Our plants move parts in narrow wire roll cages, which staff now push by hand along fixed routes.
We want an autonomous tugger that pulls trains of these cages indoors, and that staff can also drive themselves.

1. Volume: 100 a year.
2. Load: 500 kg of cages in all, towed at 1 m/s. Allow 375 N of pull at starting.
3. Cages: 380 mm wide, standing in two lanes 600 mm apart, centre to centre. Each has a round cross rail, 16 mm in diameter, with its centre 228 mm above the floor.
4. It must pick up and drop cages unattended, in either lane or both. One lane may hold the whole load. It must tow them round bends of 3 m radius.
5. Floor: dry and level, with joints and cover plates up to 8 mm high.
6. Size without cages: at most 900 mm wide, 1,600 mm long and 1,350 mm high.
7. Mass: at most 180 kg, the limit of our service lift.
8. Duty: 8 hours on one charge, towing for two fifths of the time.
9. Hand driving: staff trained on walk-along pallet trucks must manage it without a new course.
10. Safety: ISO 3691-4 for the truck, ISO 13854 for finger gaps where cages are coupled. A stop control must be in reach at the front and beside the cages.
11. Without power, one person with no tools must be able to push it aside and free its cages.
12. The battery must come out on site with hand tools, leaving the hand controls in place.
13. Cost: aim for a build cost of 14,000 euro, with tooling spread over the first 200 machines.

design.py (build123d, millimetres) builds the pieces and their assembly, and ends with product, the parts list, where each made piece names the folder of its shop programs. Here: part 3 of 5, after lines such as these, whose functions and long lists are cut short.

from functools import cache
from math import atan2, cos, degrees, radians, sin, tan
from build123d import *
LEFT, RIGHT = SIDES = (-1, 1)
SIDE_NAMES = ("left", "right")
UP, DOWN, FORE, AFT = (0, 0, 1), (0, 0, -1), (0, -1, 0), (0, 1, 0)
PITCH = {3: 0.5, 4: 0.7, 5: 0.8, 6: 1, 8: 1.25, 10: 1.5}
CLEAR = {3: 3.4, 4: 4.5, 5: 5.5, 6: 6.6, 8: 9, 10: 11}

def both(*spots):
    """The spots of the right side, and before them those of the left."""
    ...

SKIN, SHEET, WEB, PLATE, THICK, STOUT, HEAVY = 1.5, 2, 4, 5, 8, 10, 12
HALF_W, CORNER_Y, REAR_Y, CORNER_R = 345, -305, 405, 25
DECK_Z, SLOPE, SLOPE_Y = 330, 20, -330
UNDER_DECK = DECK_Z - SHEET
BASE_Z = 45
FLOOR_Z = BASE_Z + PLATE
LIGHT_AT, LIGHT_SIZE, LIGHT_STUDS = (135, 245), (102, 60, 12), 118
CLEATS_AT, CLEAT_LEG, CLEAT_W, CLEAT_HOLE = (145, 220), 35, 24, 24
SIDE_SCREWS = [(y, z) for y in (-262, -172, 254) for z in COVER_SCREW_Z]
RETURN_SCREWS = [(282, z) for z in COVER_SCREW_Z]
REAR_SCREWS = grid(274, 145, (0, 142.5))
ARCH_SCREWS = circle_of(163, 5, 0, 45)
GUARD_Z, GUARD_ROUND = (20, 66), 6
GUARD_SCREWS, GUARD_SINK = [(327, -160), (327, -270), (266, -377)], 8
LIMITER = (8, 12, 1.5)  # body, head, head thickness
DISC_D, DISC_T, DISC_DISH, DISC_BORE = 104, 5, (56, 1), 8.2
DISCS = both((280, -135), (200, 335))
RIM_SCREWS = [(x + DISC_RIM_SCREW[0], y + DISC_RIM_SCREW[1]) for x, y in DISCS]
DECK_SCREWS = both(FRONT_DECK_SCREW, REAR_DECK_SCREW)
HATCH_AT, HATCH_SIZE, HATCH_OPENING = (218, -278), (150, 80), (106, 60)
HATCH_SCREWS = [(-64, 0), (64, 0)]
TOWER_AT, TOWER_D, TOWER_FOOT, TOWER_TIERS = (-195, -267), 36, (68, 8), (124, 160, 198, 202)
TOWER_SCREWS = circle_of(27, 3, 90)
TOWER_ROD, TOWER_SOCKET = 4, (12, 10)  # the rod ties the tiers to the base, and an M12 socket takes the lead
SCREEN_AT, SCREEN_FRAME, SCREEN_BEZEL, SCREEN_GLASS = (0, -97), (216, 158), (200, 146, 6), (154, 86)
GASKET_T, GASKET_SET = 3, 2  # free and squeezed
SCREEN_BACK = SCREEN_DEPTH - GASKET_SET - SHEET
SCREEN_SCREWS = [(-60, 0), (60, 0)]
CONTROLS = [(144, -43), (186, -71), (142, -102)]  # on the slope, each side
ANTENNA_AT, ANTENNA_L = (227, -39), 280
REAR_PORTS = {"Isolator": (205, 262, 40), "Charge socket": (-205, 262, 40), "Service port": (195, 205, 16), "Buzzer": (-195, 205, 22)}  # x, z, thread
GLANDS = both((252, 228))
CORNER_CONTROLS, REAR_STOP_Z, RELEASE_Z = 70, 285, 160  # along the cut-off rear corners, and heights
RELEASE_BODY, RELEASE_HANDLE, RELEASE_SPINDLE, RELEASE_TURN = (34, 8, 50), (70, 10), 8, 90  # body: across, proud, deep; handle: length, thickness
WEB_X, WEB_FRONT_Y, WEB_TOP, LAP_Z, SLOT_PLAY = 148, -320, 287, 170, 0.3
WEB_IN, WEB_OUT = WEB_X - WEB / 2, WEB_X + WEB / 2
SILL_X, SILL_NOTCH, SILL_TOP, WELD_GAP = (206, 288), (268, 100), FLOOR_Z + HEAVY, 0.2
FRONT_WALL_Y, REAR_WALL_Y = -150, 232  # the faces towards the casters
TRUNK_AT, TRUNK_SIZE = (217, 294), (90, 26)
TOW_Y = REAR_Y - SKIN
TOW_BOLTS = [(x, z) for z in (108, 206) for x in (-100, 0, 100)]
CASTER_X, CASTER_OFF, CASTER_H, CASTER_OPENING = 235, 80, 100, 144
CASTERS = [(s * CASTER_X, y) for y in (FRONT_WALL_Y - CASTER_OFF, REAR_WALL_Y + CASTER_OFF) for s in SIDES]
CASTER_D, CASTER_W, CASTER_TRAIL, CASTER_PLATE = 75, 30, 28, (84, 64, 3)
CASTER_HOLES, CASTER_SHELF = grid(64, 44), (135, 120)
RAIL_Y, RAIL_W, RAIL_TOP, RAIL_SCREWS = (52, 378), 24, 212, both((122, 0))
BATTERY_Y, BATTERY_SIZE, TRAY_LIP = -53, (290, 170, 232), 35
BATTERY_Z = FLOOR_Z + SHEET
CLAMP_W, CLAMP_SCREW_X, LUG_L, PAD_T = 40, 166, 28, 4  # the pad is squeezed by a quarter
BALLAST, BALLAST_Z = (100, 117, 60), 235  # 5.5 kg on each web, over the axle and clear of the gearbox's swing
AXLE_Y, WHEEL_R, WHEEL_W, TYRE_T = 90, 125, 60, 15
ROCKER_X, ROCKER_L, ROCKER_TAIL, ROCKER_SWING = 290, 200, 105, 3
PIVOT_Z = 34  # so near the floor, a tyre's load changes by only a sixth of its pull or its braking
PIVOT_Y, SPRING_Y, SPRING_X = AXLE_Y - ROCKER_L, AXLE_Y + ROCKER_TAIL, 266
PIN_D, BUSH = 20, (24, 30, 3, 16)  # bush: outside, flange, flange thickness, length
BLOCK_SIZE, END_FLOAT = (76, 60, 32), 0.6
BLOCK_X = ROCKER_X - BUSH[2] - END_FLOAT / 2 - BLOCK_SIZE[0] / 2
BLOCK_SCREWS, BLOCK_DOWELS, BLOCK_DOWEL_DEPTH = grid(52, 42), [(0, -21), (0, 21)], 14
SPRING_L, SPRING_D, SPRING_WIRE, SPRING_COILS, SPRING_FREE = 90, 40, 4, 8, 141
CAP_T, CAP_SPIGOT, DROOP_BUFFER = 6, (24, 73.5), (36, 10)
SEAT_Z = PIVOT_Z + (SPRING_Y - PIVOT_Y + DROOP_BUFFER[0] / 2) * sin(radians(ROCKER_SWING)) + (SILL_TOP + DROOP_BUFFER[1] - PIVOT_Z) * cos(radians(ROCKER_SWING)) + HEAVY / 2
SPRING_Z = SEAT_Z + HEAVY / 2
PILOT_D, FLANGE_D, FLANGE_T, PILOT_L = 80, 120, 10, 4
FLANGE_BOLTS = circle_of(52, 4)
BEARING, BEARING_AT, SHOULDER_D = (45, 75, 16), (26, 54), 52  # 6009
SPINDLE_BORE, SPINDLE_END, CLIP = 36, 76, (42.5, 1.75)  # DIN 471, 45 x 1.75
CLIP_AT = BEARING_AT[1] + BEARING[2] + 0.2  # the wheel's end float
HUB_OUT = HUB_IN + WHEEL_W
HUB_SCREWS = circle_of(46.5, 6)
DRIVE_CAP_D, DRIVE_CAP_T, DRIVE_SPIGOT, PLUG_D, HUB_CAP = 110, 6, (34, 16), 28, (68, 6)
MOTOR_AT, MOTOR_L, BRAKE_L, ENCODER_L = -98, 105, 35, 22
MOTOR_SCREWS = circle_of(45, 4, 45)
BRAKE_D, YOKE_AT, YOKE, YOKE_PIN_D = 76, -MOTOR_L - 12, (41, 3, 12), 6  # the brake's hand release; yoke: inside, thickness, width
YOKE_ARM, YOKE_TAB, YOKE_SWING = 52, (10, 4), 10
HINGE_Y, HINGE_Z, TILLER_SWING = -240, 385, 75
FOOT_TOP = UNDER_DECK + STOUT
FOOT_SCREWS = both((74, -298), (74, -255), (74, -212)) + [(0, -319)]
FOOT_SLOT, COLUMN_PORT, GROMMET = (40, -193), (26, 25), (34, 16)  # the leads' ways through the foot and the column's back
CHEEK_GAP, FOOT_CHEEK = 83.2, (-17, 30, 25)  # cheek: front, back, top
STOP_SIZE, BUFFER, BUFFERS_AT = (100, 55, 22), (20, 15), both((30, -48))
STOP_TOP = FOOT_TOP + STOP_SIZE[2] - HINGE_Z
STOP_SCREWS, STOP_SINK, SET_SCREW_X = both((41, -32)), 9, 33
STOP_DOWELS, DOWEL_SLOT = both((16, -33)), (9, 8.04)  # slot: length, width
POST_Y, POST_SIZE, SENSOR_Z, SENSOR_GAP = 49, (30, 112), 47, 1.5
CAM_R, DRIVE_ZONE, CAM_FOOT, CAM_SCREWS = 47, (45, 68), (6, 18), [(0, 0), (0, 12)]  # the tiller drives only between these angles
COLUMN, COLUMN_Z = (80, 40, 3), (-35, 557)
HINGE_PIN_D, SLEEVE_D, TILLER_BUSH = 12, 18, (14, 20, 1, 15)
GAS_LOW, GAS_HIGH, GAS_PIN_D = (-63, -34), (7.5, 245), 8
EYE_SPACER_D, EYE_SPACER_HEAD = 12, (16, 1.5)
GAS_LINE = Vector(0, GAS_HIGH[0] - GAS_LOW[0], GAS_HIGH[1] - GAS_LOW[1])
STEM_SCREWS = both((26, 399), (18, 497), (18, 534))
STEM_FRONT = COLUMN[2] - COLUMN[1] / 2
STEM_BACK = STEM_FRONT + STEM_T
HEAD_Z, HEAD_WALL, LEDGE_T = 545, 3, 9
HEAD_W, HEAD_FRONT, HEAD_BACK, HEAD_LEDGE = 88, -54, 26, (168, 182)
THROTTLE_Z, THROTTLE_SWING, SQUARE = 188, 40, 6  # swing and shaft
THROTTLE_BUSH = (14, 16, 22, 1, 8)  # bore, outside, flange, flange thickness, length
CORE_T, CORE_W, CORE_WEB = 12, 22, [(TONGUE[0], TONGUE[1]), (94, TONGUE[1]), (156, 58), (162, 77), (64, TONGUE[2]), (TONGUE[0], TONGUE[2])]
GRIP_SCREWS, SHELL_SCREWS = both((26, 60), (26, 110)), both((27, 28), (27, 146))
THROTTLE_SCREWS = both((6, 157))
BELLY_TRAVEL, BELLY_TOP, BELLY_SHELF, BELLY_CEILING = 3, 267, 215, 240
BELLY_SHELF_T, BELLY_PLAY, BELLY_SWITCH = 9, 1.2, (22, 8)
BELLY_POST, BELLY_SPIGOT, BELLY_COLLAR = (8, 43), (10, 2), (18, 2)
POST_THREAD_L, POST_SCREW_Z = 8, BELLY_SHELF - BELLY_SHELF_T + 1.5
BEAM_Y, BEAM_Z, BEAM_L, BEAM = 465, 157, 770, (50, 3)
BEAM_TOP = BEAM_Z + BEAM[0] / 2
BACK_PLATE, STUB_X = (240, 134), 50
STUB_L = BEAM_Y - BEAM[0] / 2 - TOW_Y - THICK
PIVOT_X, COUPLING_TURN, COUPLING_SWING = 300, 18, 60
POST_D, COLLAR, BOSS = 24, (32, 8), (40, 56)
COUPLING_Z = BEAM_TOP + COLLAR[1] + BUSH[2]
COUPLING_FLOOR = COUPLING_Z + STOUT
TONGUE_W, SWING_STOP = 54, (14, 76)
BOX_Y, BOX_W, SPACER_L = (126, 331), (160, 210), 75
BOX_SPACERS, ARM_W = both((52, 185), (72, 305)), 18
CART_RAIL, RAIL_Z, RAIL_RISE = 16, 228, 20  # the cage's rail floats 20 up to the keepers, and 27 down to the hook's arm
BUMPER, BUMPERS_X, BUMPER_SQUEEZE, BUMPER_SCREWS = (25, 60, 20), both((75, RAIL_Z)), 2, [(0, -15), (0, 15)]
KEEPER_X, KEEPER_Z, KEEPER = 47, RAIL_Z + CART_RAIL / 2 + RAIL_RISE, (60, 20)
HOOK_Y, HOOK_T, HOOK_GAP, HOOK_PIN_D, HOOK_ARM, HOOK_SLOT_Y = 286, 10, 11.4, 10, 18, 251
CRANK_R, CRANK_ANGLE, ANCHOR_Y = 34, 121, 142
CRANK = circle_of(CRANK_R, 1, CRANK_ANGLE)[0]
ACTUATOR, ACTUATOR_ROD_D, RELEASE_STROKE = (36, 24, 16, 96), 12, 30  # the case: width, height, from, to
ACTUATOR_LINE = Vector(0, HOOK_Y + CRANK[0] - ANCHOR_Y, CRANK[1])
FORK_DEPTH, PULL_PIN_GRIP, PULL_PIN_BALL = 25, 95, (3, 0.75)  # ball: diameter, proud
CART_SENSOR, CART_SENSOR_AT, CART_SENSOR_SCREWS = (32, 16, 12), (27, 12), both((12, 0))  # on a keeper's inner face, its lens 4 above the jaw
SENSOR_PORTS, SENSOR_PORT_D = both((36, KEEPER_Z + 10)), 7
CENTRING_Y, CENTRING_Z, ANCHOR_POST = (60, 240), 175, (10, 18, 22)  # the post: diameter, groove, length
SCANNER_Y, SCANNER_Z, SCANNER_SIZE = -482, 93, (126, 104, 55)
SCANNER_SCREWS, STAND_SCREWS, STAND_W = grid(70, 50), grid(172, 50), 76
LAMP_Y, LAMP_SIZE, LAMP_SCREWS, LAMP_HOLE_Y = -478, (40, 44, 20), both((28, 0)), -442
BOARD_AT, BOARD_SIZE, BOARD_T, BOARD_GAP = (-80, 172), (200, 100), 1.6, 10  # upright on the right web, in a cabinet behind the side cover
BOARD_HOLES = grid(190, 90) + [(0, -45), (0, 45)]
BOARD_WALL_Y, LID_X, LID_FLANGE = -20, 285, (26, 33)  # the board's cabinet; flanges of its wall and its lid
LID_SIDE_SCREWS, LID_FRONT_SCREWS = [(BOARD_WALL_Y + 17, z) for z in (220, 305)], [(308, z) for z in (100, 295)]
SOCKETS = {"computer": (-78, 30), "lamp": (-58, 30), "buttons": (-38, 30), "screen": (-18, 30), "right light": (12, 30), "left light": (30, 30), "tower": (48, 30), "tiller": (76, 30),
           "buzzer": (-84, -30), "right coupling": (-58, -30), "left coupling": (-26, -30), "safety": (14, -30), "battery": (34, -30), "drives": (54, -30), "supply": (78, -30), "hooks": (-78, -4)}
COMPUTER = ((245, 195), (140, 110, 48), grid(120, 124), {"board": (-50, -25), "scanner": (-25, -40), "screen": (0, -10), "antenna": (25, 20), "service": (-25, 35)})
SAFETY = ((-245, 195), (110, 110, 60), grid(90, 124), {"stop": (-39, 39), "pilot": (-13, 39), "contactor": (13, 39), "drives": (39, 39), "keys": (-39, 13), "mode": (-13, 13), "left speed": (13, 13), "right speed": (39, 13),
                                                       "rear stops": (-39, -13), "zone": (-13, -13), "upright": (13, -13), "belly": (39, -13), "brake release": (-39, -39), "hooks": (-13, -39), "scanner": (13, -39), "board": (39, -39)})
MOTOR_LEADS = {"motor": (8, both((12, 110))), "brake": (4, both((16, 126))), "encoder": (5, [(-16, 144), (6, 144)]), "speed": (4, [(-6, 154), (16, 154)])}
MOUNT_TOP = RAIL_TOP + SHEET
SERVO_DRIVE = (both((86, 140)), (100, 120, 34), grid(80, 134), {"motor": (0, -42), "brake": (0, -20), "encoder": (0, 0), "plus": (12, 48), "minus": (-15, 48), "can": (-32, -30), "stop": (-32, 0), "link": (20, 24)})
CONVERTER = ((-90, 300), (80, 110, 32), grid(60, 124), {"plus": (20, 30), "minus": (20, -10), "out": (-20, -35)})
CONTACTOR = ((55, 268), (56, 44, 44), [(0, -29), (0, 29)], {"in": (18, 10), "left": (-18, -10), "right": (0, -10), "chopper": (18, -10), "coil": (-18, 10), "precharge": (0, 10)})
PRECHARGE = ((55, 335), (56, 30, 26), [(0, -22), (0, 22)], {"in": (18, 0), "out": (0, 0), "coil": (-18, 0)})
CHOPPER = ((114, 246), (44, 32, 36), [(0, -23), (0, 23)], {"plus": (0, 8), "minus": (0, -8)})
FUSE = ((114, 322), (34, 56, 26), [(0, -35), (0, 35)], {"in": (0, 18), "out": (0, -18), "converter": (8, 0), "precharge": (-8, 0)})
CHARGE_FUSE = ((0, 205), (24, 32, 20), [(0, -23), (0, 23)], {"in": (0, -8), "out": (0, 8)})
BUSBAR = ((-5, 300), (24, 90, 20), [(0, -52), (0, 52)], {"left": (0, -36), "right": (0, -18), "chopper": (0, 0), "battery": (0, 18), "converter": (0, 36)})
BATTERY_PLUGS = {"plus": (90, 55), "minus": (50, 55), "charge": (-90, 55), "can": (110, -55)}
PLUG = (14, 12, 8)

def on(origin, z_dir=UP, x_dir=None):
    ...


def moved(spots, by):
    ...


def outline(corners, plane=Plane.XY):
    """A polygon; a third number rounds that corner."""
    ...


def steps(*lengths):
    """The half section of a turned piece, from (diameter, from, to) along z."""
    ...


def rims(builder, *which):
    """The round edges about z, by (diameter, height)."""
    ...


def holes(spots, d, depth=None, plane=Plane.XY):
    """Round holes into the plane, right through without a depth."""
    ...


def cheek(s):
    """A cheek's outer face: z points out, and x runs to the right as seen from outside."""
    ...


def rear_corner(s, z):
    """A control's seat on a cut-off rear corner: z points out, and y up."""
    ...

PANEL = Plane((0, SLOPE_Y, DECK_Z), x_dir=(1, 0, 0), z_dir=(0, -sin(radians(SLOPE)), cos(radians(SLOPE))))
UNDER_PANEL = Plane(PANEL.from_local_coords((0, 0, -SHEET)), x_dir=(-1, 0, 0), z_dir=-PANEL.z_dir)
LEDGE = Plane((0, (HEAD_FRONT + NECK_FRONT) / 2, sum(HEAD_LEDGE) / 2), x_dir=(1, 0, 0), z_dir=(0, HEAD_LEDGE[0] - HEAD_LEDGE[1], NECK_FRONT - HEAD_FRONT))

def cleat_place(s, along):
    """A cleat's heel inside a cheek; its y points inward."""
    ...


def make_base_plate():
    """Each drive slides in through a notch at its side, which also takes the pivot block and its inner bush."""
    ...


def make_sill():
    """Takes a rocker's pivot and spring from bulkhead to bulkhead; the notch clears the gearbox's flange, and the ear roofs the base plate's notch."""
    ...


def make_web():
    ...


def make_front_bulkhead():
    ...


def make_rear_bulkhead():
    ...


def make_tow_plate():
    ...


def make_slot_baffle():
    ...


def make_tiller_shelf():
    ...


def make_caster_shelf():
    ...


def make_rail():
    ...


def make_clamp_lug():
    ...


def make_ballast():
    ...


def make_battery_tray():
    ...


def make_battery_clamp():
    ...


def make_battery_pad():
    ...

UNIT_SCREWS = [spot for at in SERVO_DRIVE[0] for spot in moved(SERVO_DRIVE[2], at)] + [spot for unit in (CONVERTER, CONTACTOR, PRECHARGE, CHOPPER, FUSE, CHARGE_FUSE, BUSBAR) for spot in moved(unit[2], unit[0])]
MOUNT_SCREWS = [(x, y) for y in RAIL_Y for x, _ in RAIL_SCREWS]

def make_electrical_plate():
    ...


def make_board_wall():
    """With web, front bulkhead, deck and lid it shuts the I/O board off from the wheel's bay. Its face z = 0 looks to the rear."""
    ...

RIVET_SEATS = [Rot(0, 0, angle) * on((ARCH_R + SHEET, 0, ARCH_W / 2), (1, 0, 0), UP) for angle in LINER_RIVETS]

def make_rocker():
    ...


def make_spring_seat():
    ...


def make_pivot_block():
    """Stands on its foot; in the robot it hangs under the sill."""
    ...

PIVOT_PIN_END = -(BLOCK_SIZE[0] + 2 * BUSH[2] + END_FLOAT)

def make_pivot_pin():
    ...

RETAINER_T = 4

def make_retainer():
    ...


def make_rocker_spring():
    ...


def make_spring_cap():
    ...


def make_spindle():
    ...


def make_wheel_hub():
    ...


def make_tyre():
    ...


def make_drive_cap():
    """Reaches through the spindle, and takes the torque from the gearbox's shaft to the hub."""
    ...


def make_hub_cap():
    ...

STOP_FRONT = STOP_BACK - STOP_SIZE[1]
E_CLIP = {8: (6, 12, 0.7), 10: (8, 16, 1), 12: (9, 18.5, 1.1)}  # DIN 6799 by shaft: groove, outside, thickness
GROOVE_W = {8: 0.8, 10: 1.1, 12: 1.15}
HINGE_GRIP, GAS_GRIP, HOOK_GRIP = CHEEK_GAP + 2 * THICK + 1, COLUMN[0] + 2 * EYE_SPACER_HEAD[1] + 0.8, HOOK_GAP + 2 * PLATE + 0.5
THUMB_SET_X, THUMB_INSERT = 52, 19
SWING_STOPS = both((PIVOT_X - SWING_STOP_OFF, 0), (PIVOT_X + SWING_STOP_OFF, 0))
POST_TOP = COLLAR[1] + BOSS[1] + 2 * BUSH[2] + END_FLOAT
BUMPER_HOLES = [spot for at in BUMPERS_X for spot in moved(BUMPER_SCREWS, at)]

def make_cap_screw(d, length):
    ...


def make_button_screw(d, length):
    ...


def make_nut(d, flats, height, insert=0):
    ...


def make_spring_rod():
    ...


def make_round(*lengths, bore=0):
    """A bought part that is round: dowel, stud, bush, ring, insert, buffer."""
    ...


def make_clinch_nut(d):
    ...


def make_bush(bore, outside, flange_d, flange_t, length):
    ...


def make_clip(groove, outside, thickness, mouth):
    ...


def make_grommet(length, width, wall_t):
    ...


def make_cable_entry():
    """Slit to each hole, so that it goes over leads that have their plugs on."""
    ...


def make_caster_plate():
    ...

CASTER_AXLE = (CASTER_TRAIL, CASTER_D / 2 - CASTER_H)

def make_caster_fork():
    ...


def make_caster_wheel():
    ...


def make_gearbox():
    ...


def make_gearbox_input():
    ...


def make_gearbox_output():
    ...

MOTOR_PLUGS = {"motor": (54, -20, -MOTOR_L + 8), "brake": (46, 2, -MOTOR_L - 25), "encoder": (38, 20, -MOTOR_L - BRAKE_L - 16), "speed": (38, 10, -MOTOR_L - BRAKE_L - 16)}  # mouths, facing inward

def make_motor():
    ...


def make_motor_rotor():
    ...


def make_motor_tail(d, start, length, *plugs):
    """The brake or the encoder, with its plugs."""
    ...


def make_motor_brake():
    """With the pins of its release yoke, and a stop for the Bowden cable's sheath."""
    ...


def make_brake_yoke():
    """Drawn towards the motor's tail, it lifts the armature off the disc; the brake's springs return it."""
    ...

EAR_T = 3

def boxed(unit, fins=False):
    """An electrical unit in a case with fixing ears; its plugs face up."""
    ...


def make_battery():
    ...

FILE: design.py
def make_antenna():
    """Its knuckle sets the whip upright on the slope."""
    with BuildPart() as part:
        revolve(steps((10, -14, 0), (14, 0, 12)))
        with Locations((0, 0, 14)):
            Sphere(7.5)
        with Locations(Pos(0, 0, 14) * Rot(-SLOPE, 0, 0)):
            add(revolve(outline([(0, 0), (6, 0), (6, 0.7 * ANTENNA_L), (3.5, 0.8 * ANTENNA_L), (3.5, ANTENNA_L, 3), (0, ANTENNA_L)], Plane.XZ), mode=Mode.PRIVATE))
    return part.part


def make_tower():
    with BuildPart() as part:
        revolve(steps((TOWER_SOCKET[0], -TOWER_SOCKET[1], 0), (TOWER_FOOT[0], 0, TOWER_FOOT[1]), (TOWER_D, 0, TOWER_TIERS[0]), (TOWER_ROD, 0, TOWER_TIERS[-1]), (2 * TOWER_ROD, TOWER_TIERS[-1], TOWER_TIERS[-1] + 1)))
        fillet(rims(part, TOWER_FOOT) + rims(part, (TOWER_D, TOWER_FOOT[1])), 2.5)
        holes(TOWER_SCREWS, CLEAR[4])
    return part.part


def make_tower_tier(k):
    return make_round((TOWER_D, TOWER_TIERS[k], TOWER_TIERS[k + 1]), bore=TOWER_ROD)


# Where each copy lies. Lists run left, then right; a fastener's z points the way it comes from.

FLIP = Rot(180, 0, 0)
FRONT_WALL, REAR_WALL = on((0, FRONT_WALL_Y, 0), FORE, (1, 0, 0)), on((0, REAR_WALL_Y, 0), AFT, (-1, 0, 0))
REAR_FACE = on((0, REAR_Y, 0), AFT, (-1, 0, 0))
SLOPE_FACE, DECK_FACE, PLATE_FACE = PANEL.location, Pos(0, 0, DECK_Z), Pos(0, 0, MOUNT_TOP)
HINGE = Pos(0, HINGE_Y, HINGE_Z)
HEAD = HINGE * Pos(0, 0, HEAD_Z)
THROTTLE = HEAD * Pos(0, 0, THROTTLE_Z)
GRIPS = [HEAD * Pos(0, STEM_BACK + CORE_T / 2) * Rot(0, 0, turn) for turn in (180, 0)]
THUMBS = [THROTTLE * Rot(0, 0, 180), THROTTLE]
GAS_FOOT, GAS_TOP = (HINGE * Pos(0, *GAS_LOW)).position, (HINGE * Pos(0, *GAS_HIGH)).position
AXLES = [on((s * ROCKER_X, AXLE_Y, WHEEL_R), (s, 0, 0), UP) for s in SIDES]
PIVOTS = [on((s * ROCKER_X, PIVOT_Y, PIVOT_Z), (s, 0, 0), UP) for s in SIDES]
BLOCKS = [Pos(s * BLOCK_X, PIVOT_Y, FLOOR_Z) * FLIP for s in SIDES]
RODS = [Pos(s * SPRING_X, SPRING_Y) for s in SIDES]
SWIVELS = [Pos(x, y, CASTER_H) for x, y in CASTERS]
ARCHES = [on((s * HALF_W, AXLE_Y, WHEEL_R), (s, 0, 0), (0, s, 0)) for s in SIDES]
LIGHTS = [cheek(s).location * Pos(-s * LIGHT_AT[0], LIGHT_AT[1], -SKIN) * FLIP for s in SIDES]
CLEATS = [cleat_place(s, t) for s in SIDES for t in CLEATS_AT]
COUPLINGS = [Pos(s * PIVOT_X, BEAM_Y) * Rot(0, 0, COUPLING_TURN) for s in SIDES]
HOOKS = [c * on((0, HOOK_Y, RAIL_Z), (1, 0, 0), AFT) for c in COUPLINGS]
ACTUATORS = [c * on((0, ANCHOR_Y, RAIL_Z), ACTUATOR_LINE, (1, 0, 0)) for c in COUPLINGS]
BUFFER_FACES = [c * on((0, BOX_Y[1], 0), AFT, (-1, 0, 0)) for c in COUPLINGS]
CART_SENSORS = [c * on((s * (KEEPER_X - PLATE / 2), BOX_Y[1] + CART_SENSOR_AT[0], KEEPER_Z + CART_SENSOR_AT[1]), (s, 0, 0), (0, s, 0)) for c in COUPLINGS for s in SIDES]
LUGS = [Pos(s * PIVOT_X, BEAM_Y + CENTRING_Y[0], CENTRING_Z - ANCHOR_POST[1]) for s in SIDES]
CENTRING_ENDS = [((lug * Pos(0, 0, ANCHOR_POST[1])).position, (c * Pos(0, CENTRING_Y[1], CENTRING_Z)).position) for lug, c in zip(LUGS, COUPLINGS)]
SCREEN = SLOPE_FACE * Pos(*SCREEN_AT)
BOARD = on((WEB_OUT + BOARD_GAP, *BOARD_AT), (1, 0, 0), UP)
BOARD_WALL = on((0, BOARD_WALL_Y, 0), AFT, (-1, 0, 0))
BATTERY = Pos(0, BATTERY_Y, BATTERY_Z)
TOWER, HATCH = DECK_FACE * Pos(*TOWER_AT), DECK_FACE * Pos(*HATCH_AT)
SCANNER, LAMP = Pos(0, SCANNER_Y, SCANNER_Z), Pos(0, LAMP_Y, BASE_Z) * Rot(0, 180, 0)
SENSOR, ZONE_SENSOR = (HINGE * on((0, POST_Y, z), AFT) for z in (SENSOR_Z, 0))
SENSOR_SPAN = (COLUMN[1] / 2 + SENSOR_GAP - POST_Y, THICK + 14)
ZONE_SENSOR_SPAN = (CAM_R + SENSOR_GAP - POST_Y, THICK + 22)
CONTROL_NAMES = ("Stop button", "Reset button", "Key switch", "Start button", "Release button", "Mode switch")
CONTROL_AT = {name: SLOPE_FACE * Pos(x, y, SKIN) for name, (x, y) in zip(CONTROL_NAMES, both(*CONTROLS))}
PORT_AT = {name: REAR_FACE * Pos(-x, z) for name, (x, z, _) in REAR_PORTS.items()}
REAR_STOPS, BRAKE_RELEASE = [rear_corner(s, REAR_STOP_Z).location for s in SIDES], rear_corner(RIGHT, RELEASE_Z).location
STOP_BUTTONS = [CONTROL_AT["Stop button"], *REAR_STOPS]
HINGE_PIN = HINGE * on((-CHEEK_GAP / 2 - THICK, 0, 0), (-1, 0, 0), DOWN)
GAS_PIN = HINGE * on((-COLUMN[0] / 2 - EYE_SPACER_HEAD[1], *GAS_HIGH), (-1, 0, 0), DOWN)
HOOK_PINS = [h * Pos(*at, HOOK_GAP / 2 + PLATE) * Rot(0, 0, -90) for h in HOOKS for at in ((0, 0), CRANK)]
STOP_COLLAR = (46, 9)


def spread(bases, spots=((0, 0),), z=0, flip=False):
    """Places at these spots and this height on each base; flipped ones point down."""
    return [base * Pos(x, y, z) * (FLIP if flip else Pos()) for base in (bases if isinstance(bases, list) else [bases]) for x, y in spots]


def across(x, y=0, z=0):
    return on((x, y, z), (1, 0, 0), AFT)


def on_sides(spots):
    return [on((s * HALF_W, y, z), (s, 0, 0)) for s in SIDES for y, z in spots]


def clip_on(pin, d, grip):
    return pin * Pos(0, 0, -grip - (GROOVE_W[d] + E_CLIP[d][2]) / 2)


FLOOR = Pos()
PLACES = {
    "Base plate": [Pos(0, 0, BASE_Z)],
    "Web": [across(s * WEB_X) for s in SIDES],
    "Front bulkhead": [FRONT_WALL],
    "Rear bulkhead": [REAR_WALL],
    "Sill": [on((0, 0, FLOOR_Z + HEAVY / 2), (0, 0, s), (s, 0, 0)) for s in SIDES],
    "Tow plate": [on((0, TOW_Y, 0), FORE, (1, 0, 0))],
    "Slot baffle": [on((0, WEB_FRONT_Y, FLOOR_Z), FORE, (1, 0, 0))],
    "Tiller shelf": [Pos(0, 0, UNDER_DECK - THICK)],
    "Caster shelf": [on((s * WEB_OUT, y, CASTER_H + THICK / 2), (0, 0, s * t), (s, 0, 0)) for t, y in zip(SIDES, (FRONT_WALL_Y, REAR_WALL_Y)) for s in SIDES],
    "Rail": [Pos(0, y, RAIL_TOP) for y in RAIL_Y],
    "Clamp lug": [on((s * WEB_OUT, BATTERY_Y, WEB_TOP), UP, (s, 0, 0)) for s in SIDES],
    "Ballast": [on((s * WEB_OUT, AXLE_Y, BALLAST_Z), UP, (s, 0, 0)) for s in SIDES],
    "Battery tray": [BATTERY],
    "Board wall": [BOARD_WALL],
    "Trunk grommet": spread([FRONT_WALL, REAR_WALL], both(TRUNK_AT)) + spread(BOARD_WALL, both(TRUNK_AT)[:1]),
    "Caster plate": SWIVELS,
    "Caster fork": SWIVELS,
    "Caster wheel": [c * on((0, *CASTER_AXLE), (1, 0, 0)) for c in SWIVELS],
    "Caster screw": spread(SWIVELS, CASTER_HOLES, -CASTER_PLATE[2], True),
    "Pivot block": BLOCKS,
    "Block dowel": spread(BLOCKS, BLOCK_DOWELS, HEAVY, True),
    "Block screw": spread(BLOCKS, BLOCK_SCREWS, -HEAVY, True),
    "Pivot bush": [p * q for p in PIVOTS for q in (Pos(0, 0, -BUSH[2] - END_FLOAT / 2), Pos(0, 0, -BUSH[2] - END_FLOAT / 2 - BLOCK_SIZE[0]) * FLIP)],
    "Rocker": [across(s * (ROCKER_X + HEAVY / 2), AXLE_Y, WHEEL_R) for s in SIDES],
    "Spring seat": [on((s * ROCKER_X, SPRING_Y, SEAT_Z), UP, (-s, 0, 0)) for s in SIDES],
    "Pivot pin": PIVOTS,
    "Retainer": spread(PIVOTS, z=PIVOT_PIN_END, flip=True) + spread(COUPLINGS, z=BEAM_TOP + POST_TOP),
    "Retainer screw": spread(PIVOTS, z=PIVOT_PIN_END - RETAINER_T, flip=True) + spread(COUPLINGS, z=BEAM_TOP + POST_TOP + RETAINER_T),
    "Spring rod": spread(RODS, z=BASE_Z, flip=True),
    "Droop buffer": spread(RODS, z=SILL_TOP),
    "Rocker spring": spread(RODS, z=SPRING_Z),
    "Spring cap": spread(RODS, z=SPRING_Z + SPRING_L),
    "Preload nut": spread(RODS, z=SPRING_Z + SPRING_L + CAP_T),
    "Gearbox": AXLES,
    "Gearbox input": AXLES,
    "Gearbox output": AXLES,
    "Gearbox screw": spread(AXLES, FLANGE_BOLTS, -FLANGE_T, True),
    "Motor": spread(AXLES, z=MOTOR_AT),
    "Motor rotor": spread(AXLES, z=MOTOR_AT),
    "Motor brake": spread(AXLES, z=MOTOR_AT),
    "Brake yoke": spread(AXLES, z=MOTOR_AT + YOKE_AT),
    "Motor encoder": spread(AXLES, z=MOTOR_AT),
    "Motor screw": spread(AXLES, MOTOR_SCREWS, MOTOR_AT - 8, True),
    "Spindle": AXLES,
    "Bearing inner ring": [a * Pos(0, 0, z) for a in AXLES for z in BEARING_AT],
    "Bearing outer ring": [a * Pos(0, 0, z) for a in AXLES for z in BEARING_AT],
    "Spindle circlip": spread(AXLES, z=CLIP_AT + 0.03),
    "Wheel hub": AXLES,
    "Tyre": AXLES,
    "Drive cap": AXLES,
    "Drive cap screw": spread(AXLES, HUB_SCREWS, HUB_OUT + DRIVE_CAP_T),
    "Hub cap": spread(AXLES, z=HUB_OUT + DRIVE_CAP_T),
    "Battery": [BATTERY],
    "Battery pad": [Pos(0, BATTERY_Y, WEB_TOP - PAD_T)],
    "Battery clamp": [Pos(0, BATTERY_Y, WEB_TOP)],
    "Clamp screw": spread(Pos(0, BATTERY_Y), both((CLAMP_SCREW_X, 0)), WEB_TOP + THICK),
    "Electrical plate": [Pos(0, 0, RAIL_TOP)],
    "Plate nut": spread(PLATE_FACE, UNIT_SCREWS, -SHEET, True),
    "Plate screw": spread(PLATE_FACE, MOUNT_SCREWS),
    "Cable entry": [PLATE_FACE],
    "Servo drive": spread(PLATE_FACE, SERVO_DRIVE[0]),
    "Converter": spread(PLATE_FACE, [CONVERTER[0]]),
    "Contactor": spread(PLATE_FACE, [CONTACTOR[0]]),
    "Precharge unit": spread(PLATE_FACE, [PRECHARGE[0]]),
    "Brake chopper": spread(PLATE_FACE, [CHOPPER[0]]),
    "Main fuse": spread(PLATE_FACE, [FUSE[0]]),
    "Charge fuse": spread(PLATE_FACE, [CHARGE_FUSE[0]]),
    "Busbar": spread(PLATE_FACE, [BUSBAR[0]]),
    "Unit screw": spread(PLATE_FACE, UNIT_SCREWS, EAR_T),
    "Computer": spread(FRONT_WALL, [COMPUTER[0]]),
    "Safety controller": spread(FRONT_WALL, [SAFETY[0]]),
    "Controller screw": spread(FRONT_WALL, moved(COMPUTER[2], COMPUTER[0]) + moved(SAFETY[2], SAFETY[0]), EAR_T),
    "IO board": [BOARD],
    "Board spacer": spread(BOARD, BOARD_HOLES, -BOARD_GAP),
    "Board screw": spread(BOARD, BOARD_HOLES, BOARD_T),
    "Board lid": [across(LID_X + SKIN)],
    "Lid screw": [across(LID_X + SKIN, y, z) for y, z in LID_SIDE_SCREWS] + [on((x, FRONT_WALL_Y + WEB + SKIN, z), AFT) for x, z in LID_FRONT_SCREWS],
    "Scanner stand": [Pos(0, SCANNER_Y, FLOOR_Z)],
    "Scanner": [SCANNER],
    "Scanner hood": spread(SCANNER, z=SCANNER_SIZE[2]),
    "Scanner screw": spread(SCANNER, SCANNER_SCREWS, -SHEET, True),
    "Stand screw": spread(Pos(0, SCANNER_Y), STAND_SCREWS, FLOOR_Z + SHEET),
    "Spot lamp": [LAMP],
    "Lamp grommet": [Pos(0, LAMP_HOLE_Y, FLOOR_Z)],
    "Lamp screw": spread(LAMP, LAMP_SCREWS, EAR_T),
    "Lower nose": [FLOOR],
    "Upper nose": [FLOOR],
    "Panel": [UNDER_PANEL.location],
    "Cleat": CLEATS,
    "Cleat screw": spread(CLEATS, [(0, CLEAT_HOLE)], -PLATE, True),
    "Joint strip": [across(s * (HALF_W - SKIN - WEB / 2)) for s in SIDES],
    "Cheek light": LIGHTS,
    "Light stud": spread(LIGHTS, both((LIGHT_STUDS / 2, 0)), -SKIN),
    "Light nut": spread(LIGHTS, both((LIGHT_STUDS / 2, 0)), EAR_T),
    "Side cover": [across(s * (HALF_W - SKIN / 2)) for s in SIDES],
    "Side screw": on_sides(SIDE_SCREWS + RETURN_SCREWS),
    "Arch ring": ARCHES,
    "Arch band": spread(ARCHES, z=SHEET),
    "Arch liner": spread(ARCHES, z=SHEET),
    "Liner rivet": [arch * seat for arch in spread(ARCHES, z=SHEET) for seat in RIVET_SEATS],
    "Arch nut": spread(ARCHES, ARCH_SCREWS, -SKIN, True),
    "Arch screw": spread(ARCHES, ARCH_SCREWS, SHEET),
    "Rear cover": [FLOOR],
    "Rear screw": spread(REAR_FACE, REAR_SCREWS),
    **{name: [place] for name, place in PORT_AT.items()},
    "Large ring nut": spread([PORT_AT["Isolator"], PORT_AT["Charge socket"]], z=-SKIN, flip=True),
    "Port nut": spread(PORT_AT["Service port"], z=-SKIN, flip=True),
    "Cable gland": spread(REAR_FACE, GLANDS),
    "Gland nut": spread(REAR_FACE, GLANDS, -SKIN, True),
    "Brake release": [BRAKE_RELEASE],
    "Release handle": spread(BRAKE_RELEASE, z=RELEASE_BODY[1]),
    "Left guard": [FLOOR],
    "Right guard": [FLOOR],
    "Guard sleeve": spread(FLOOR, both(*GUARD_SCREWS), GUARD_Z[0] + GUARD_SINK, True),
    "Guard screw": spread(FLOOR, both(*GUARD_SCREWS), GUARD_Z[0] + GUARD_SINK - LIMITER[2], True),
    "Deck": [DECK_FACE],
    "Deck screw": spread(DECK_FACE, DECK_SCREWS),
    "Deck disc": spread(DECK_FACE, DISCS),
    "Disc nut": spread(DECK_FACE, DISCS + RIM_SCREWS, -SHEET, True),
    "Disc sleeve": spread(DECK_FACE, DISCS, DISC_T - DISC_DISH[1]),
    "Disc screw": spread(DECK_FACE, DISCS, DISC_T - DISC_DISH[1] + LIMITER[2]),
    "Rim sleeve": spread(DECK_FACE, RIM_SCREWS, DISC_T),
    "Rim screw": spread(DECK_FACE, RIM_SCREWS, DISC_T + LIMITER[2]),
    "Hatch": [HATCH],
    "Hatch nut": spread(HATCH, HATCH_SCREWS, -SHEET, True),
    "Hatch screw": spread(HATCH, HATCH_SCREWS, SHEET),
    "Tower base": [TOWER],
    "Amber tier": [TOWER],
    "Red tier": [TOWER],
    "Tower cap": [TOWER],
    "Tower nut": spread(TOWER, TOWER_SCREWS, -SHEET, True),
    "Tower screw": spread(TOWER, TOWER_SCREWS, TOWER_FOOT[1]),
    "Screen frame": [SCREEN],
    "Screen": spread(SCREEN, z=SHEET + GASKET_SET),
    "Screen gasket": spread(SCREEN, z=SHEET + GASKET_SET),
    "Screen glass": spread(SCREEN, z=SHEET + GASKET_SET + SCREEN_BEZEL[2] - 2),
    "Screen clamp": spread(SCREEN, z=-SCREEN_BACK),
    "Screen screw": spread(SCREEN, SCREEN_SCREWS, -SCREEN_BACK - SHEET, True),
    "Control plate": [SLOPE_FACE * Pos(0, 0, SKIN / 2) * Rot(0, turn, 0) for turn in (180, 0)],
    **{name: [CONTROL_AT[name]] for name in CONTROL_NAMES[1:]},
    "Stop button": STOP_BUTTONS,
    "Stop mushroom": spread(STOP_BUTTONS, z=STOP_COLLAR[1] + 1),
    "Ring nut": spread(list(CONTROL_AT.values()), z=-SKIN - SHEET, flip=True) + spread([PORT_AT["Buzzer"], *REAR_STOPS, BRAKE_RELEASE], z=-SKIN, flip=True),
    "Antenna": spread(SLOPE_FACE, [ANTENNA_AT]),
    "Antenna nut": spread(SLOPE_FACE, [ANTENNA_AT], -SHEET, True),
    "Foot plate": [Pos(0, 0, UNDER_DECK)],
    "Foot grommet": [Pos(*FOOT_SLOT, FOOT_TOP)],
    "Foot cheek": [HINGE * across(s * (CHEEK_GAP + THICK) / 2) for s in SIDES],
    "Switch post": [on((0, HINGE_Y + POST_Y, FOOT_TOP), AFT, (-1, 0, 0))],
    "Foot screw": spread(FLOOR, FOOT_SCREWS, FOOT_TOP),
    "Upright sensor": [SENSOR],
    "Zone sensor": [ZONE_SENSOR],
    "Sensor nut": spread([SENSOR, ZONE_SENSOR], z=THICK),
    "Stop block": [HINGE],
    "Stop dowel": spread(HINGE, STOP_DOWELS, STOP_TOP - STOP_SIZE[2] - STOUT),
    "Stop screw": spread(HINGE, STOP_SCREWS, STOP_TOP - STOP_SINK),
    "Tiller buffer": spread(HINGE, BUFFERS_AT, STOP_TOP),
    "Buffer stud": spread(HINGE, BUFFERS_AT, STOP_TOP),
    "Gas dowel": [HINGE * on((-40, *GAS_LOW), (1, 0, 0))],
    "Dowel set screw": [HINGE * on((s * SET_SCREW_X, STOP_FRONT, GAS_LOW[1]), FORE) for s in SIDES],
    "Column": [HINGE],
    "Column grommet": [HINGE * on((COLUMN_PORT[0], COLUMN[1] / 2, COLUMN_PORT[1]), AFT, UP)],
    "Zone cam": [HINGE * across(0)],
    "Cam screw": [HINGE * on((x, COLUMN[1] / 2 + CAM_FOOT[0], z), AFT) for x, z in CAM_SCREWS],
    "Hinge sleeve": [HINGE * across(0)],
    "Hinge bush": [HINGE * on((s * COLUMN[0] / 2, 0, 0), (s, 0, 0)) for s in SIDES],
    "Hinge pin": [HINGE_PIN],
    "Hinge clip": [clip_on(HINGE_PIN, HINGE_PIN_D, HINGE_GRIP)],
    "Gas spring tube": [on(GAS_TOP, GAS_LINE, (1, 0, 0))],
    "Gas spring rod": [on(GAS_FOOT, -GAS_LINE, (1, 0, 0))],
    "Gas pin": [GAS_PIN],
    "Gas clip": [clip_on(GAS_PIN, GAS_PIN_D, GAS_GRIP)],
    "Eye spacer": [HINGE * on((s * COLUMN[0] / 2, *GAS_HIGH), (s, 0, 0)) for s in SIDES],
    "Stem": [HINGE * on((0, STEM_BACK, 0), FORE, (1, 0, 0))],
    "Stem screw": [HINGE * on((x, -COLUMN[1] / 2, z), FORE) for x, z in STEM_SCREWS],
    "Grip core": GRIPS,
    "Grip": GRIPS,
    "Grip screw": [HEAD * on((x, STEM_BACK + CORE_T, z), AFT) for x, z in GRIP_SCREWS],
    "Front shell": [HEAD],
    "Back shell": [HEAD],
    "Shell insert": [HEAD * on((x, STEM_FRONT, z), AFT) for x, z in SHELL_SCREWS],
    "Shell screw": [HEAD * on((x, 0, z), AFT) for x, z in SHELL_SCREWS],
    "Throttle sensor": [THROTTLE],
    "Throttle rotor": [THROTTLE],
    "Throttle screw": [HEAD * on((x, STEM_BACK + 3, z), AFT) for x, z in THROTTLE_SCREWS],
    "Throttle shaft": [THROTTLE],
    "Throttle bush": [t * on((HEAD_W / 2 - THROTTLE_BUSH[4] + THROTTLE_BUSH[3], 0, 0), (-1, 0, 0)) for t in THUMBS],
    "Thumb wheel": THUMBS,
    "Thumb insert": [t * on((THUMB_SET_X, 0, -THUMB_INSERT), DOWN) for t in THUMBS],
    "Thumb set screw": [t * on((THUMB_SET_X, 0, -SQUARE / 2 - 16), DOWN) for t in THUMBS],
    "Belly button": [HEAD],
    "Belly post": spread(HEAD, z=BELLY_SHELF),
    "Post screw": spread(HEAD, z=POST_SCREW_Z, flip=True),
    "Belly spring": spread(HEAD, z=BELLY_SHELF + BELLY_COLLAR[1]),
    "Belly switch": spread(HEAD, [BELLY_SWITCH], BELLY_SHELF),
    "Belly plunger": spread(HEAD, [BELLY_SWITCH], BELLY_SHELF),

    "Horn button": [HEAD * LEDGE.location],
    "Horn nut": spread(HEAD * LEDGE.location, z=-LEDGE_T * LEDGE.z_dir.Z, flip=True),
    "Belly nut": spread(HEAD, [BELLY_SWITCH], BELLY_SHELF - BELLY_SHELF_T + 2.5, True),
    "Steering rocker": [HEAD * on((0, HEAD_BACK, THROTTLE_Z), AFT, (1, 0, 0))],
    "Back plate": [on((0, TOW_Y, 0), AFT, (-1, 0, 0))],
    "Tow bolt": spread(REAR_FACE, TOW_BOLTS, THICK - SKIN),
    "Beam stub": [Pos(s * STUB_X, TOW_Y + THICK + STUB_L / 2, BEAM_Z) * Rot(0, 0, 90) for s in SIDES],
    "Tow beam": [Pos(0, BEAM_Y, BEAM_Z)],
    "Beam cap": [on((s * BEAM_L / 2, BEAM_Y, BEAM_Z), (s, 0, 0), UP) for s in SIDES],
    "Pivot post": [Pos(s * PIVOT_X, BEAM_Y, BEAM_TOP) for s in SIDES],
    "Swing stop": spread(Pos(0, BEAM_Y), SWING_STOPS, COUPLING_FLOOR + 1 - SWING_STOP[1]),
    "Centring lug": LUGS,
    "Spring anchor": LUGS + spread(COUPLINGS, [(0, CENTRING_Y[1])], COUPLING_Z, True),
    "Centring spring": [on(start, end - start) * Pos(0, 0, ANCHOR_POST[0] / 2) for start, end in CENTRING_ENDS],
    "Coupling floor": spread(COUPLINGS, z=COUPLING_Z),
    "Coupling boss": spread(COUPLINGS, z=COUPLING_Z),
    "Coupling bush": [c * q for c in COUPLINGS for q in (Pos(0, 0, COUPLING_Z) * FLIP, Pos(0, 0, COUPLING_Z + BOSS[1]))],
    "Hook cheek": [h * Pos(y - HOOK_Y, 0, s * (HOOK_GAP + PLATE) / 2) for h in HOOKS for y in (HOOK_Y, ANCHOR_Y) for s in SIDES],
    "Buffer plate": [c * on((0, BOX_Y[1], 0), FORE, (1, 0, 0)) for c in COUPLINGS],
    "Keeper": [c * across(s * KEEPER_X, BOX_Y[1], KEEPER_Z) for c in COUPLINGS for s in SIDES],
    "Rail bumper": spread(BUFFER_FACES, BUMPERS_X),
    "Bumper screw": spread(BUFFER_FACES, BUMPER_HOLES, -PLATE, True),
    "Cart sensor": CART_SENSORS,
    "Cart sensor screw": spread(CART_SENSORS, CART_SENSOR_SCREWS, PLATE),
    "Sensor grommet": spread(BUFFER_FACES, SENSOR_PORTS),
    "Hook": HOOKS,
    "Hook pin": HOOK_PINS,
    "Hook clip": [clip_on(pin, HOOK_PIN_D, HOOK_GRIP) for pin in HOOK_PINS],
    "Pull pin": [h * Pos(ANCHOR_Y - HOOK_Y, 0, PULL_PIN_GRIP - HOOK_GAP / 2 - PLATE) for h in HOOKS],
    "Hook actuator": ACTUATORS,
    "Actuator rod": ACTUATORS,
    "Cover spacer": spread(COUPLINGS, BOX_SPACERS, COUPLING_FLOOR),
    "Coupling cover": [c * Pos(0, 0, COUPLING_FLOOR + SPACER_L) * Rot(0, 180, 0) for c in COUPLINGS],
    "Cover screw": spread(COUPLINGS, BOX_SPACERS, COUPLING_FLOOR + SPACER_L + SKIN),
}


# Words for the product's list

S235, S355, DC01, C45, PIN_STEEL, ALUMINIUM = "mild steel S235", "structural steel S355", "steel DC01", "steel C45", "alloy steel 42CrMo4", "aluminium 6061-T6"
WHITE, GREEN, SILVER, STEEL_GREY, FRAME_PAINT = "#f2f0f6 paint", "#62b40c paint", "#d4d2d8 paint", "#8c8a8e paint", "#202024 paint"
ZINC, BLACK, GUARD_GREY, HEAD_GREY = "zinc steel", "black plastic", "#45434a plastic", "#383a52 plastic"
CASTER_NAME = "swivel castor 75 x 30, polyurethane, 150 kg"
GEARBOX_NAME = "planetary gearbox 25:1, 90 frame, 90 N m"
MOTOR_NAME = "brushless servo motor 48 V 750 W 3000 rpm with 24 V spring brake, hand release and safety encoder"
BEARING_NAME = "ball bearing 6009-2RS C3 45 x 75 x 16"
BUSH_NAME = "flanged sintered bronze bush 20 x 24 x 16"
SCANNER_NAME = "safety laser scanner 24 V 7 W, 270 degrees, protective field up to 3 m"
TOWER_NAME = "LED signal tower 24 V 2 W, red and amber"
SCREEN_NAME = "7-inch touch panel 24 V 8 W"
STOP_NAME = "emergency stop switch 22 mm 24 V, two break contacts"
BUFFER_NAME = "polyurethane buffer 20 x 15, 90 Shore A, with M6 stud"
GAS_NAME = "gas spring 8/18, 100 stroke, 400 N, extension oil-damped to 0.15 m/s, and to 0.05 m/s over the last 20"
THROTTLE_NAME = "spring-centred Hall throttle sensor 5 V, 40 degrees each way"
BELLY_NAME = "safety plunger switch 24 V with spring return, two break contacts"
ACTUATOR_NAME = "linear actuator 24 V 12 W, 30 stroke, 400 N, self-locking screw, with end switches and position feedback"
RELEASE_NAME = "quarter-turn cam lever for two Bowden cables, 9 stroke, with a detent at each end and a signal contact"


def made(folder, material, finish, **more):
    return {"folder": folder, "material": material, "finish": finish, **more}


def bought(name, finish, grams, **more):
    return {"bought": name, "finish": finish, "grams": grams, **more}


def thread(d, start, end, at=(0, 0), pitch=None, male=False):
    return {"male": male, "d": d, "pitch": pitch or PITCH[d], "from": [*at, start], "to": [*at, end]}


def barrel(d, pitch=1.5):
    return thread(d, 0, -14, pitch=pitch, male=True)


def copies(*names, k=0, of=1):
    """The copies of these pieces, or the kth of `of` equal shares of each."""
    return [f"{name}-{n + 1}" for name in names for n in range(k * len(PLACES[name]) // of, (k + 1) * len(PLACES[name]) // of)]


def half(k, *names):
    return copies(*names, k=k, of=2)


def joined(how, name, *others):
    """Joins each copy of a piece to the copies of the others that it shares its side or corner with."""
    mine, pairs = copies(name), []
    for theirs in map(copies, others):
        count = max(len(mine), len(theirs))
        pairs += [[mine[n * len(mine) // count], theirs[n * len(theirs) // count], how] for n in range(count)]
    return pairs


def axis_of(place, local=UP):
    return [round(v, 5) + 0 for v in (place * Pos(*local)).position - place.position]


def spot(place, *local):
    return tuple(round(v, 2) for v in (place * Pos(*local)).position) if local else tuple(round(v, 2) for v in place.position)


def put(which, way, travel=300):
    return [{"put": copies(which) if isinstance(which, str) else which, "from": list(way), "travel": travel}]


def fit(*which, local=UP, travel=30, via=()):
    """Steps that bring copies in along their own axes, those of one direction together; via is the rest of their way, outward."""
    ways = {}
    for copy in [c for item in which for c in (copies(item) if item in PLACES else [item])]:
        name, _, number = copy.rpartition("-")
        ways.setdefault((name, tuple(axis_of(PLACES[name][int(number) - 1], local))), []).append(copy)
    return [{"put": names, **({"path": [[travel * v for v in way], *map(list, via)]} if via else {"from": list(way), "travel": travel})} for (_, way), names in ways.items()]


def group(name, way, *parts, lift=0):
    """What is built aside, and then put in as one; with a lift, it comes in that much higher and is set down."""
    move = {"path": [[0, 0, lift], [300 * v for v in way]]} if lift else {"from": list(way), "travel": 300}
    return [{"group": name, "steps": [step for part in parts for step in part]}, {"put": [f"@{name}"], **move}]


def lead(d, colour, *corners, bend=3.4, free=False):
    """A cable along straight runs with bends of over three diameters. A body's name among the corners holds for those after it.
    In a free one, the run from one body to the next and the bend after it hang as one bow."""
    body, points = "frame", []
    for corner in corners:
        if isinstance(corner, str):
            body = corner
        else:
            points.append((body, Vector(corner)))
    ways = [(b[1] - a[1]).normalized() for a, b in zip(points, points[1:])]
    through = [(*points[0], ways[0])]
    for (body, point), before, after in zip(points[1:], ways, ways[1:]):
        cut = bend * d * tan(radians(before.get_angle(after)) / 2)
        if cut > 0.5 and not (free and body != through[-1][0]):
            through.append((body, point - before * cut, before))
        through.append((body, point + after * cut if cut > 0.5 else point, after))
    through.append((*points[-1], ways[-1]))
    return {"d": d, "finish": f"{colour} rubber", "through": [[body, [round(v, 1) for v in point], [round(v, 3) for v in way]] for body, point, way in through]}


def plug(name, unit, which, out, k=0):
    """A plug's mouth on a boxed unit, and a corner that far in front of it."""
    return [spot(PLACES[name][k], *unit[3][which], unit[1][2] + PLUG[2] + reach) for reach in (0, out)]


def socket(which, out):
    return [spot(BOARD, *SOCKETS[which], BOARD_T + reach) for reach in (0, out)]


def behind(place, depth, out, x=0):
    """A corner behind a panel device, and its terminal."""
    return [spot(place, x, 0, -depth - reach) for reach in (out, 0)]


def jumper(d, colour, start, end):
    return lead(d, colour, *start, *end[::-1])


def trunk(x, start, end, row=0):
    return [(x, y, TRUNK_AT[1] + row) for y in (start, end)]


def from_board(which, x, y, row=5):
    """Out of a socket to a lane of its own, up to the height of the grommets and along the lane."""
    mouth, corner = socket(which, x - BOARD.position.X - BOARD_T)
    return [mouth, corner, *trunk(x, mouth[1], y, row)]


def from_safety(which, out, x, y):
    """Out of the safety controller, and back through the left grommet."""
    mouth, corner = plug("Safety controller", SAFETY, which, out)
    return [mouth, corner, *trunk(x, corner[1], y)]


def up_the_foot(x, start):
    """Across under the tiller's shelf from the last corner of a lead's start, and up through the foot's grommet."""
    _, y, z = start[-1]
    return [*start, (x, y, z), (x, FOOT_SLOT[1], z), (x, FOOT_SLOT[1], FOOT_TOP + 16)]


def up_the_column(x, z):
    """A free loop behind the column, clear of its tail, then in through its back and up past the gas spring."""
    return [spot(HINGE, x + 4, 105, -5), spot(HINGE, x + 2, 105, z + 30), "tiller", *[spot(HINGE, x, *at) for at in ((40, z), (-4, z), (-4, 290), (12, 370))]]


def battery_plug(which):
    return [spot(BATTERY, *BATTERY_PLUGS[which], BATTERY_SIZE[2] + PLUG[2] + reach) for reach in (0, 26)]


def from_motor(k, which, top):
    """From a motor's plug inward and back, a free length that follows the rocker, then up through its own hole in the cable entry."""
    mouth, (x, y) = spot(PLACES["Motor"][k], *MOTOR_PLUGS[which]), MOTOR_LEADS[which][1][k]
    knee = mouth[0] - SIDES[k] * 22 if which == "motor" else x
    return [f"{SIDE_NAMES[k]} rocker", mouth, (knee, *mouth[1:]), "frame", (x, y, mouth[2]), (x, y, MOUNT_TOP + 10), (x, y, top)]


def motor_lead(k, which, colour, rise):
    end, above = plug("Servo drive", SERVO_DRIVE, which, rise, k)
    return lead(MOTOR_LEADS[which][0], colour, *from_motor(k, which, above[2]), above, end, free=True)


def bowden(k):
    """The wire from a brake's yoke to the release lever, and its sheath, from the brake's stop through the rear bulkhead and the right web."""
    side, s = SIDE_NAMES[k], SIDES[k]
    eye, stop = (spot(PLACES["Motor"][k], -YOKE_ARM, 0, z) for z in (YOKE_AT - YOKE_TAB[1] / 2, -MOTOR_L - BRAKE_L))
    corner, end = behind(BRAKE_RELEASE * Pos(0, -5 * s), RELEASE_BODY[2], 45)
    run, cam = [f"{side} rocker", stop, (6 * s, *stop[1:]), "frame", (6 * s, *corner[1:]), corner, end], spot(PLACES["Release handle"][0], 0, 0, -RELEASE_BODY[2] / 2)
    return [{**lead(1.5, "grey", f"{side} yoke", eye, *run, "release handle", cam, bend=30), "finish": "steel"}, lead(5, "black", *run, bend=9)]


def cart_sensor_lead(k, s):
    """Through the buffer plate to the terminals on the actuator."""
    (x, z), c, a = SENSOR_PORTS[s > 0], COUPLINGS[k], ACTUATORS[k]
    return lead(3, "grey", f"{SIDE_NAMES[k]} coupling", spot(c, x, BOX_Y[1] + CART_SENSOR_AT[0] - CART_SENSOR[0] / 2, z), spot(c, x, HOOK_Y, z), spot(a, x, 0, 80), f"{SIDE_NAMES[k]} actuator", spot(a, s * ACTUATOR[0] / 2, 0, 80))


def coupling_lead(k, *start):
    """Through its gland, over the pivot with slack for the swing, and in under the cover."""
    (x, z), c, a = GLANDS[k], COUPLINGS[k], ACTUATORS[k]
    return lead(4, "black", *start, (x, 350, z), (x, REAR_Y + 24, z), (x, REAR_Y + 42, z), (x, REAR_Y + 50, z + 66), f"{SIDE_NAMES[k]} coupling", spot(c, 0, 24, z + 58), spot(c, 23, 95, 214), spot(c, 23, 148, 214), spot(c, 38, 170, 226),
                spot(a, 38, 0, 56), f"{SIDE_NAMES[k]} actuator", spot(a, ACTUATOR[0] / 2, 0, 56))


def drive_steps(k):
    s, side = SIDES[k], SIDE_NAMES[k]
    out, inward = (s, 0, 0), (-s, 0, 0)
    rings = [half(k, "Bearing inner ring")[n:n + 1] + half(k, "Bearing outer ring")[n:n + 1] for n in (0, 1)]
    wheel = group(f"{side} wheel", out, put(half(k, "Wheel hub"), out), put(half(k, "Tyre"), out), put(rings[0], inward), put(rings[1], out))
    # The hub cap is pressed in with the drive cap standing on the anvil, so that the wheel's bearings take none of the force
    cap = group(f"{side} drive cap", out, put(half(k, "Drive cap"), out), fit(*half(k, "Hub cap")))
    return group(f"{side} drive", out, put(half(k, "Rocker"), UP), put(half(k, "Spring seat"), inward), put(half(k, "Pivot pin"), out), put(half(k, "Spindle"), out),
                 put(half(k, "Gearbox", "Gearbox input", "Gearbox output"), inward), fit(*half(k, "Gearbox screw")),
                 put(half(k, "Motor", "Motor rotor", "Motor brake", "Brake yoke", "Motor encoder"), inward), fit(*half(k, "Motor screw")),
                 wheel, fit(*half(k, "Spindle circlip")), cap, fit(*half(k, "Drive cap screw"))) + put([f"Retainer-{k + 1}"], DOWN) + fit(f"Retainer screw-{k + 1}", travel=30, via=[(0, 0, -300)])


def side_steps(k):
    out = (SIDES[k], 0, 0)
    arch = group(f"{SIDE_NAMES[k]} arch", out, fit(*half(k, "Arch ring", "Arch band")))
    lined = group(f"{SIDE_NAMES[k]} lined arch", out, arch, fit(*half(k, "Arch liner", "Liner rivet")))
    return group(f"{SIDE_NAMES[k]} side", out, put(half(k, "Side cover"), out), fit(*half(k, "Arch nut")), lined, fit(*half(k, "Arch screw")))


def coupling_steps(k):
    back, pins, clips = axis_of(COUPLINGS[k], AFT), half(k, "Hook pin"), half(k, "Hook clip")
    return group(f"{SIDE_NAMES[k]} coupling", UP, *[put(half(k, name), UP) for name in ("Coupling floor", "Coupling boss", "Hook cheek", "Buffer plate")], put(half(k, "Keeper"), back),
                 fit(*half(k, "Coupling bush", "Rail bumper", "Bumper screw", "Sensor grommet"), f"Spring anchor-{k + 3}", travel=50), put(half(k, "Cart sensor"), UP), fit(*half(k, "Cart sensor screw")), put(half(k, "Hook"), DOWN),
                 put(half(k, "Hook actuator", "Actuator rod"), UP), fit(*pins), fit(*clips, local=(-1, 0, 0)), fit(*half(k, "Cover spacer")), put(half(k, "Coupling cover"), UP), fit(*half(k, "Cover screw")),
                 fit(*half(k, "Pull pin"), travel=120))


if __name__ == "__main__":
    assembly = Compound(children=[
        *[place * make_base_plate() for place in PLACES["Base plate"]],  # Base plate
        *[place * make_web() for place in PLACES["Web"]],  # Web
        *[place * make_front_bulkhead() for place in PLACES["Front bulkhead"]],  # Front bulkhead
        *[place * make_rear_bulkhead() for place in PLACES["Rear bulkhead"]],  # Rear bulkhead
        *[place * make_sill() for place in PLACES["Sill"]],  # Sill
        *[place * make_tow_plate() for place in PLACES["Tow plate"]],  # Tow plate
        *[place * make_slot_baffle() for place in PLACES["Slot baffle"]],  # Slot baffle
        *[place * make_tiller_shelf() for place in PLACES["Tiller shelf"]],  # Tiller shelf
        *[place * make_caster_shelf() for place in PLACES["Caster shelf"]],  # Caster shelf
        *[place * make_rail() for place in PLACES["Rail"]],  # Rail
        *[place * make_clamp_lug() for place in PLACES["Clamp lug"]],  # Clamp lug
        *[place * make_ballast() for place in PLACES["Ballast"]],  # Ballast
        *[place * make_battery_tray() for place in PLACES["Battery tray"]],  # Battery tray
        *[place * make_board_wall() for place in PLACES["Board wall"]],  # Board wall
        *[place * make_grommet(*TRUNK_SIZE, WEB) for place in PLACES["Trunk grommet"]],  # Trunk grommet
        *[place * make_caster_plate() for place in PLACES["Caster plate"]],  # Caster plate
        *[place * make_caster_fork() for place in PLACES["Caster fork"]],  # Caster fork
        *[place * make_caster_wheel() for place in PLACES["Caster wheel"]],  # Caster wheel
        *[place * make_cap_screw(6, 10) for place in PLACES["Caster screw"]],  # Caster screw
        *[place * make_pivot_block() for place in PLACES["Pivot block"]],  # Pivot block
        *[place * make_round((8, 0, 24)) for place in PLACES["Block dowel"]],  # Block dowel
        *[place * make_cap_screw(8, 25) for place in PLACES["Block screw"]],  # Block screw
        *[place * make_bush(PIN_D, *BUSH) for place in PLACES["Pivot bush"]],  # Pivot bush
        *[place * make_rocker() for place in PLACES["Rocker"]],  # Rocker
        *[place * make_spring_seat() for place in PLACES["Spring seat"]],  # Spring seat
        *[place * make_pivot_pin() for place in PLACES["Pivot pin"]],  # Pivot pin
        *[place * make_retainer() for place in PLACES["Retainer"]],  # Retainer
        *[place * make_cap_screw(8, 16) for place in PLACES["Retainer screw"]],  # Retainer screw
        *[place * make_spring_rod() for place in PLACES["Spring rod"]],  # Spring rod
        *[place * make_round((DROOP_BUFFER[0], 0, DROOP_BUFFER[1]), bore=9.6) for place in PLACES["Droop buffer"]],  # Droop buffer
        *[place * make_rocker_spring() for place in PLACES["Rocker spring"]],  # Rocker spring
        *[place * make_spring_cap() for place in PLACES["Spring cap"]],  # Spring cap
        *[place * make_nut(10, 16, 8.4, 3) for place in PLACES["Preload nut"]],  # Preload nut
        *[place * make_gearbox() for place in PLACES["Gearbox"]],  # Gearbox
        *[place * make_gearbox_input() for place in PLACES["Gearbox input"]],  # Gearbox input
        *[place * make_gearbox_output() for place in PLACES["Gearbox output"]],  # Gearbox output
        *[place * make_cap_screw(8, 30) for place in PLACES["Gearbox screw"]],  # Gearbox screw
        *[place * make_motor() for place in PLACES["Motor"]],  # Motor
        *[place * make_motor_rotor() for place in PLACES["Motor rotor"]],  # Motor rotor
        *[place * make_motor_brake() for place in PLACES["Motor brake"]],  # Motor brake
        *[place * make_brake_yoke() for place in PLACES["Brake yoke"]],  # Brake yoke
        *[place * make_motor_tail(60, -MOTOR_L - BRAKE_L, ENCODER_L, "encoder", "speed") for place in PLACES["Motor encoder"]],  # Motor encoder
        *[place * make_cap_screw(5, 20) for place in PLACES["Motor screw"]],  # Motor screw
        *[place * make_spindle() for place in PLACES["Spindle"]],  # Spindle
        *[place * make_round((56, 0, BEARING[2]), bore=BEARING[0]) for place in PLACES["Bearing inner ring"]],  # Bearing inner ring
        *[place * make_round((BEARING[1], 0, BEARING[2]), bore=56.04) for place in PLACES["Bearing outer ring"]],  # Bearing outer ring
        *[place * make_clip(CLIP[0], 51, CLIP[1], 4) for place in PLACES["Spindle circlip"]],  # Spindle circlip
        *[place * make_wheel_hub() for place in PLACES["Wheel hub"]],  # Wheel hub
        *[place * make_tyre() for place in PLACES["Tyre"]],  # Tyre
        *[place * make_drive_cap() for place in PLACES["Drive cap"]],  # Drive cap
        *[place * make_button_screw(6, 16) for place in PLACES["Drive cap screw"]],  # Drive cap screw
        *[place * make_hub_cap() for place in PLACES["Hub cap"]],  # Hub cap
        *[place * make_battery() for place in PLACES["Battery"]],  # Battery
        *[place * make_battery_pad() for place in PLACES["Battery pad"]],  # Battery pad
        *[place * make_battery_clamp() for place in PLACES["Battery clamp"]],  # Battery clamp
        *[place * make_cap_screw(6, 16) for place in PLACES["Clamp screw"]],  # Clamp screw
        *[place * make_electrical_plate() for place in PLACES["Electrical plate"]],  # Electrical plate
        *[place * make_clinch_nut(4) for place in PLACES["Plate nut"]],  # Plate nut
        *[place * make_cap_screw(5, 8) for place in PLACES["Plate screw"]],  # Plate screw
        *[place * make_cable_entry() for place in PLACES["Cable entry"]],  # Cable entry
        *[place * boxed(SERVO_DRIVE, fins=True) for place in PLACES["Servo drive"]],  # Servo drive
        *[place * boxed(CONVERTER, fins=True) for place in PLACES["Converter"]],  # Converter
        *[place * boxed(CONTACTOR) for place in PLACES["Contactor"]],  # Contactor
        *[place * boxed(PRECHARGE) for place in PLACES["Precharge unit"]],  # Precharge unit
        *[place * boxed(CHOPPER, fins=True) for place in PLACES["Brake chopper"]],  # Brake chopper
        *[place * boxed(FUSE) for place in PLACES["Main fuse"]],  # Main fuse
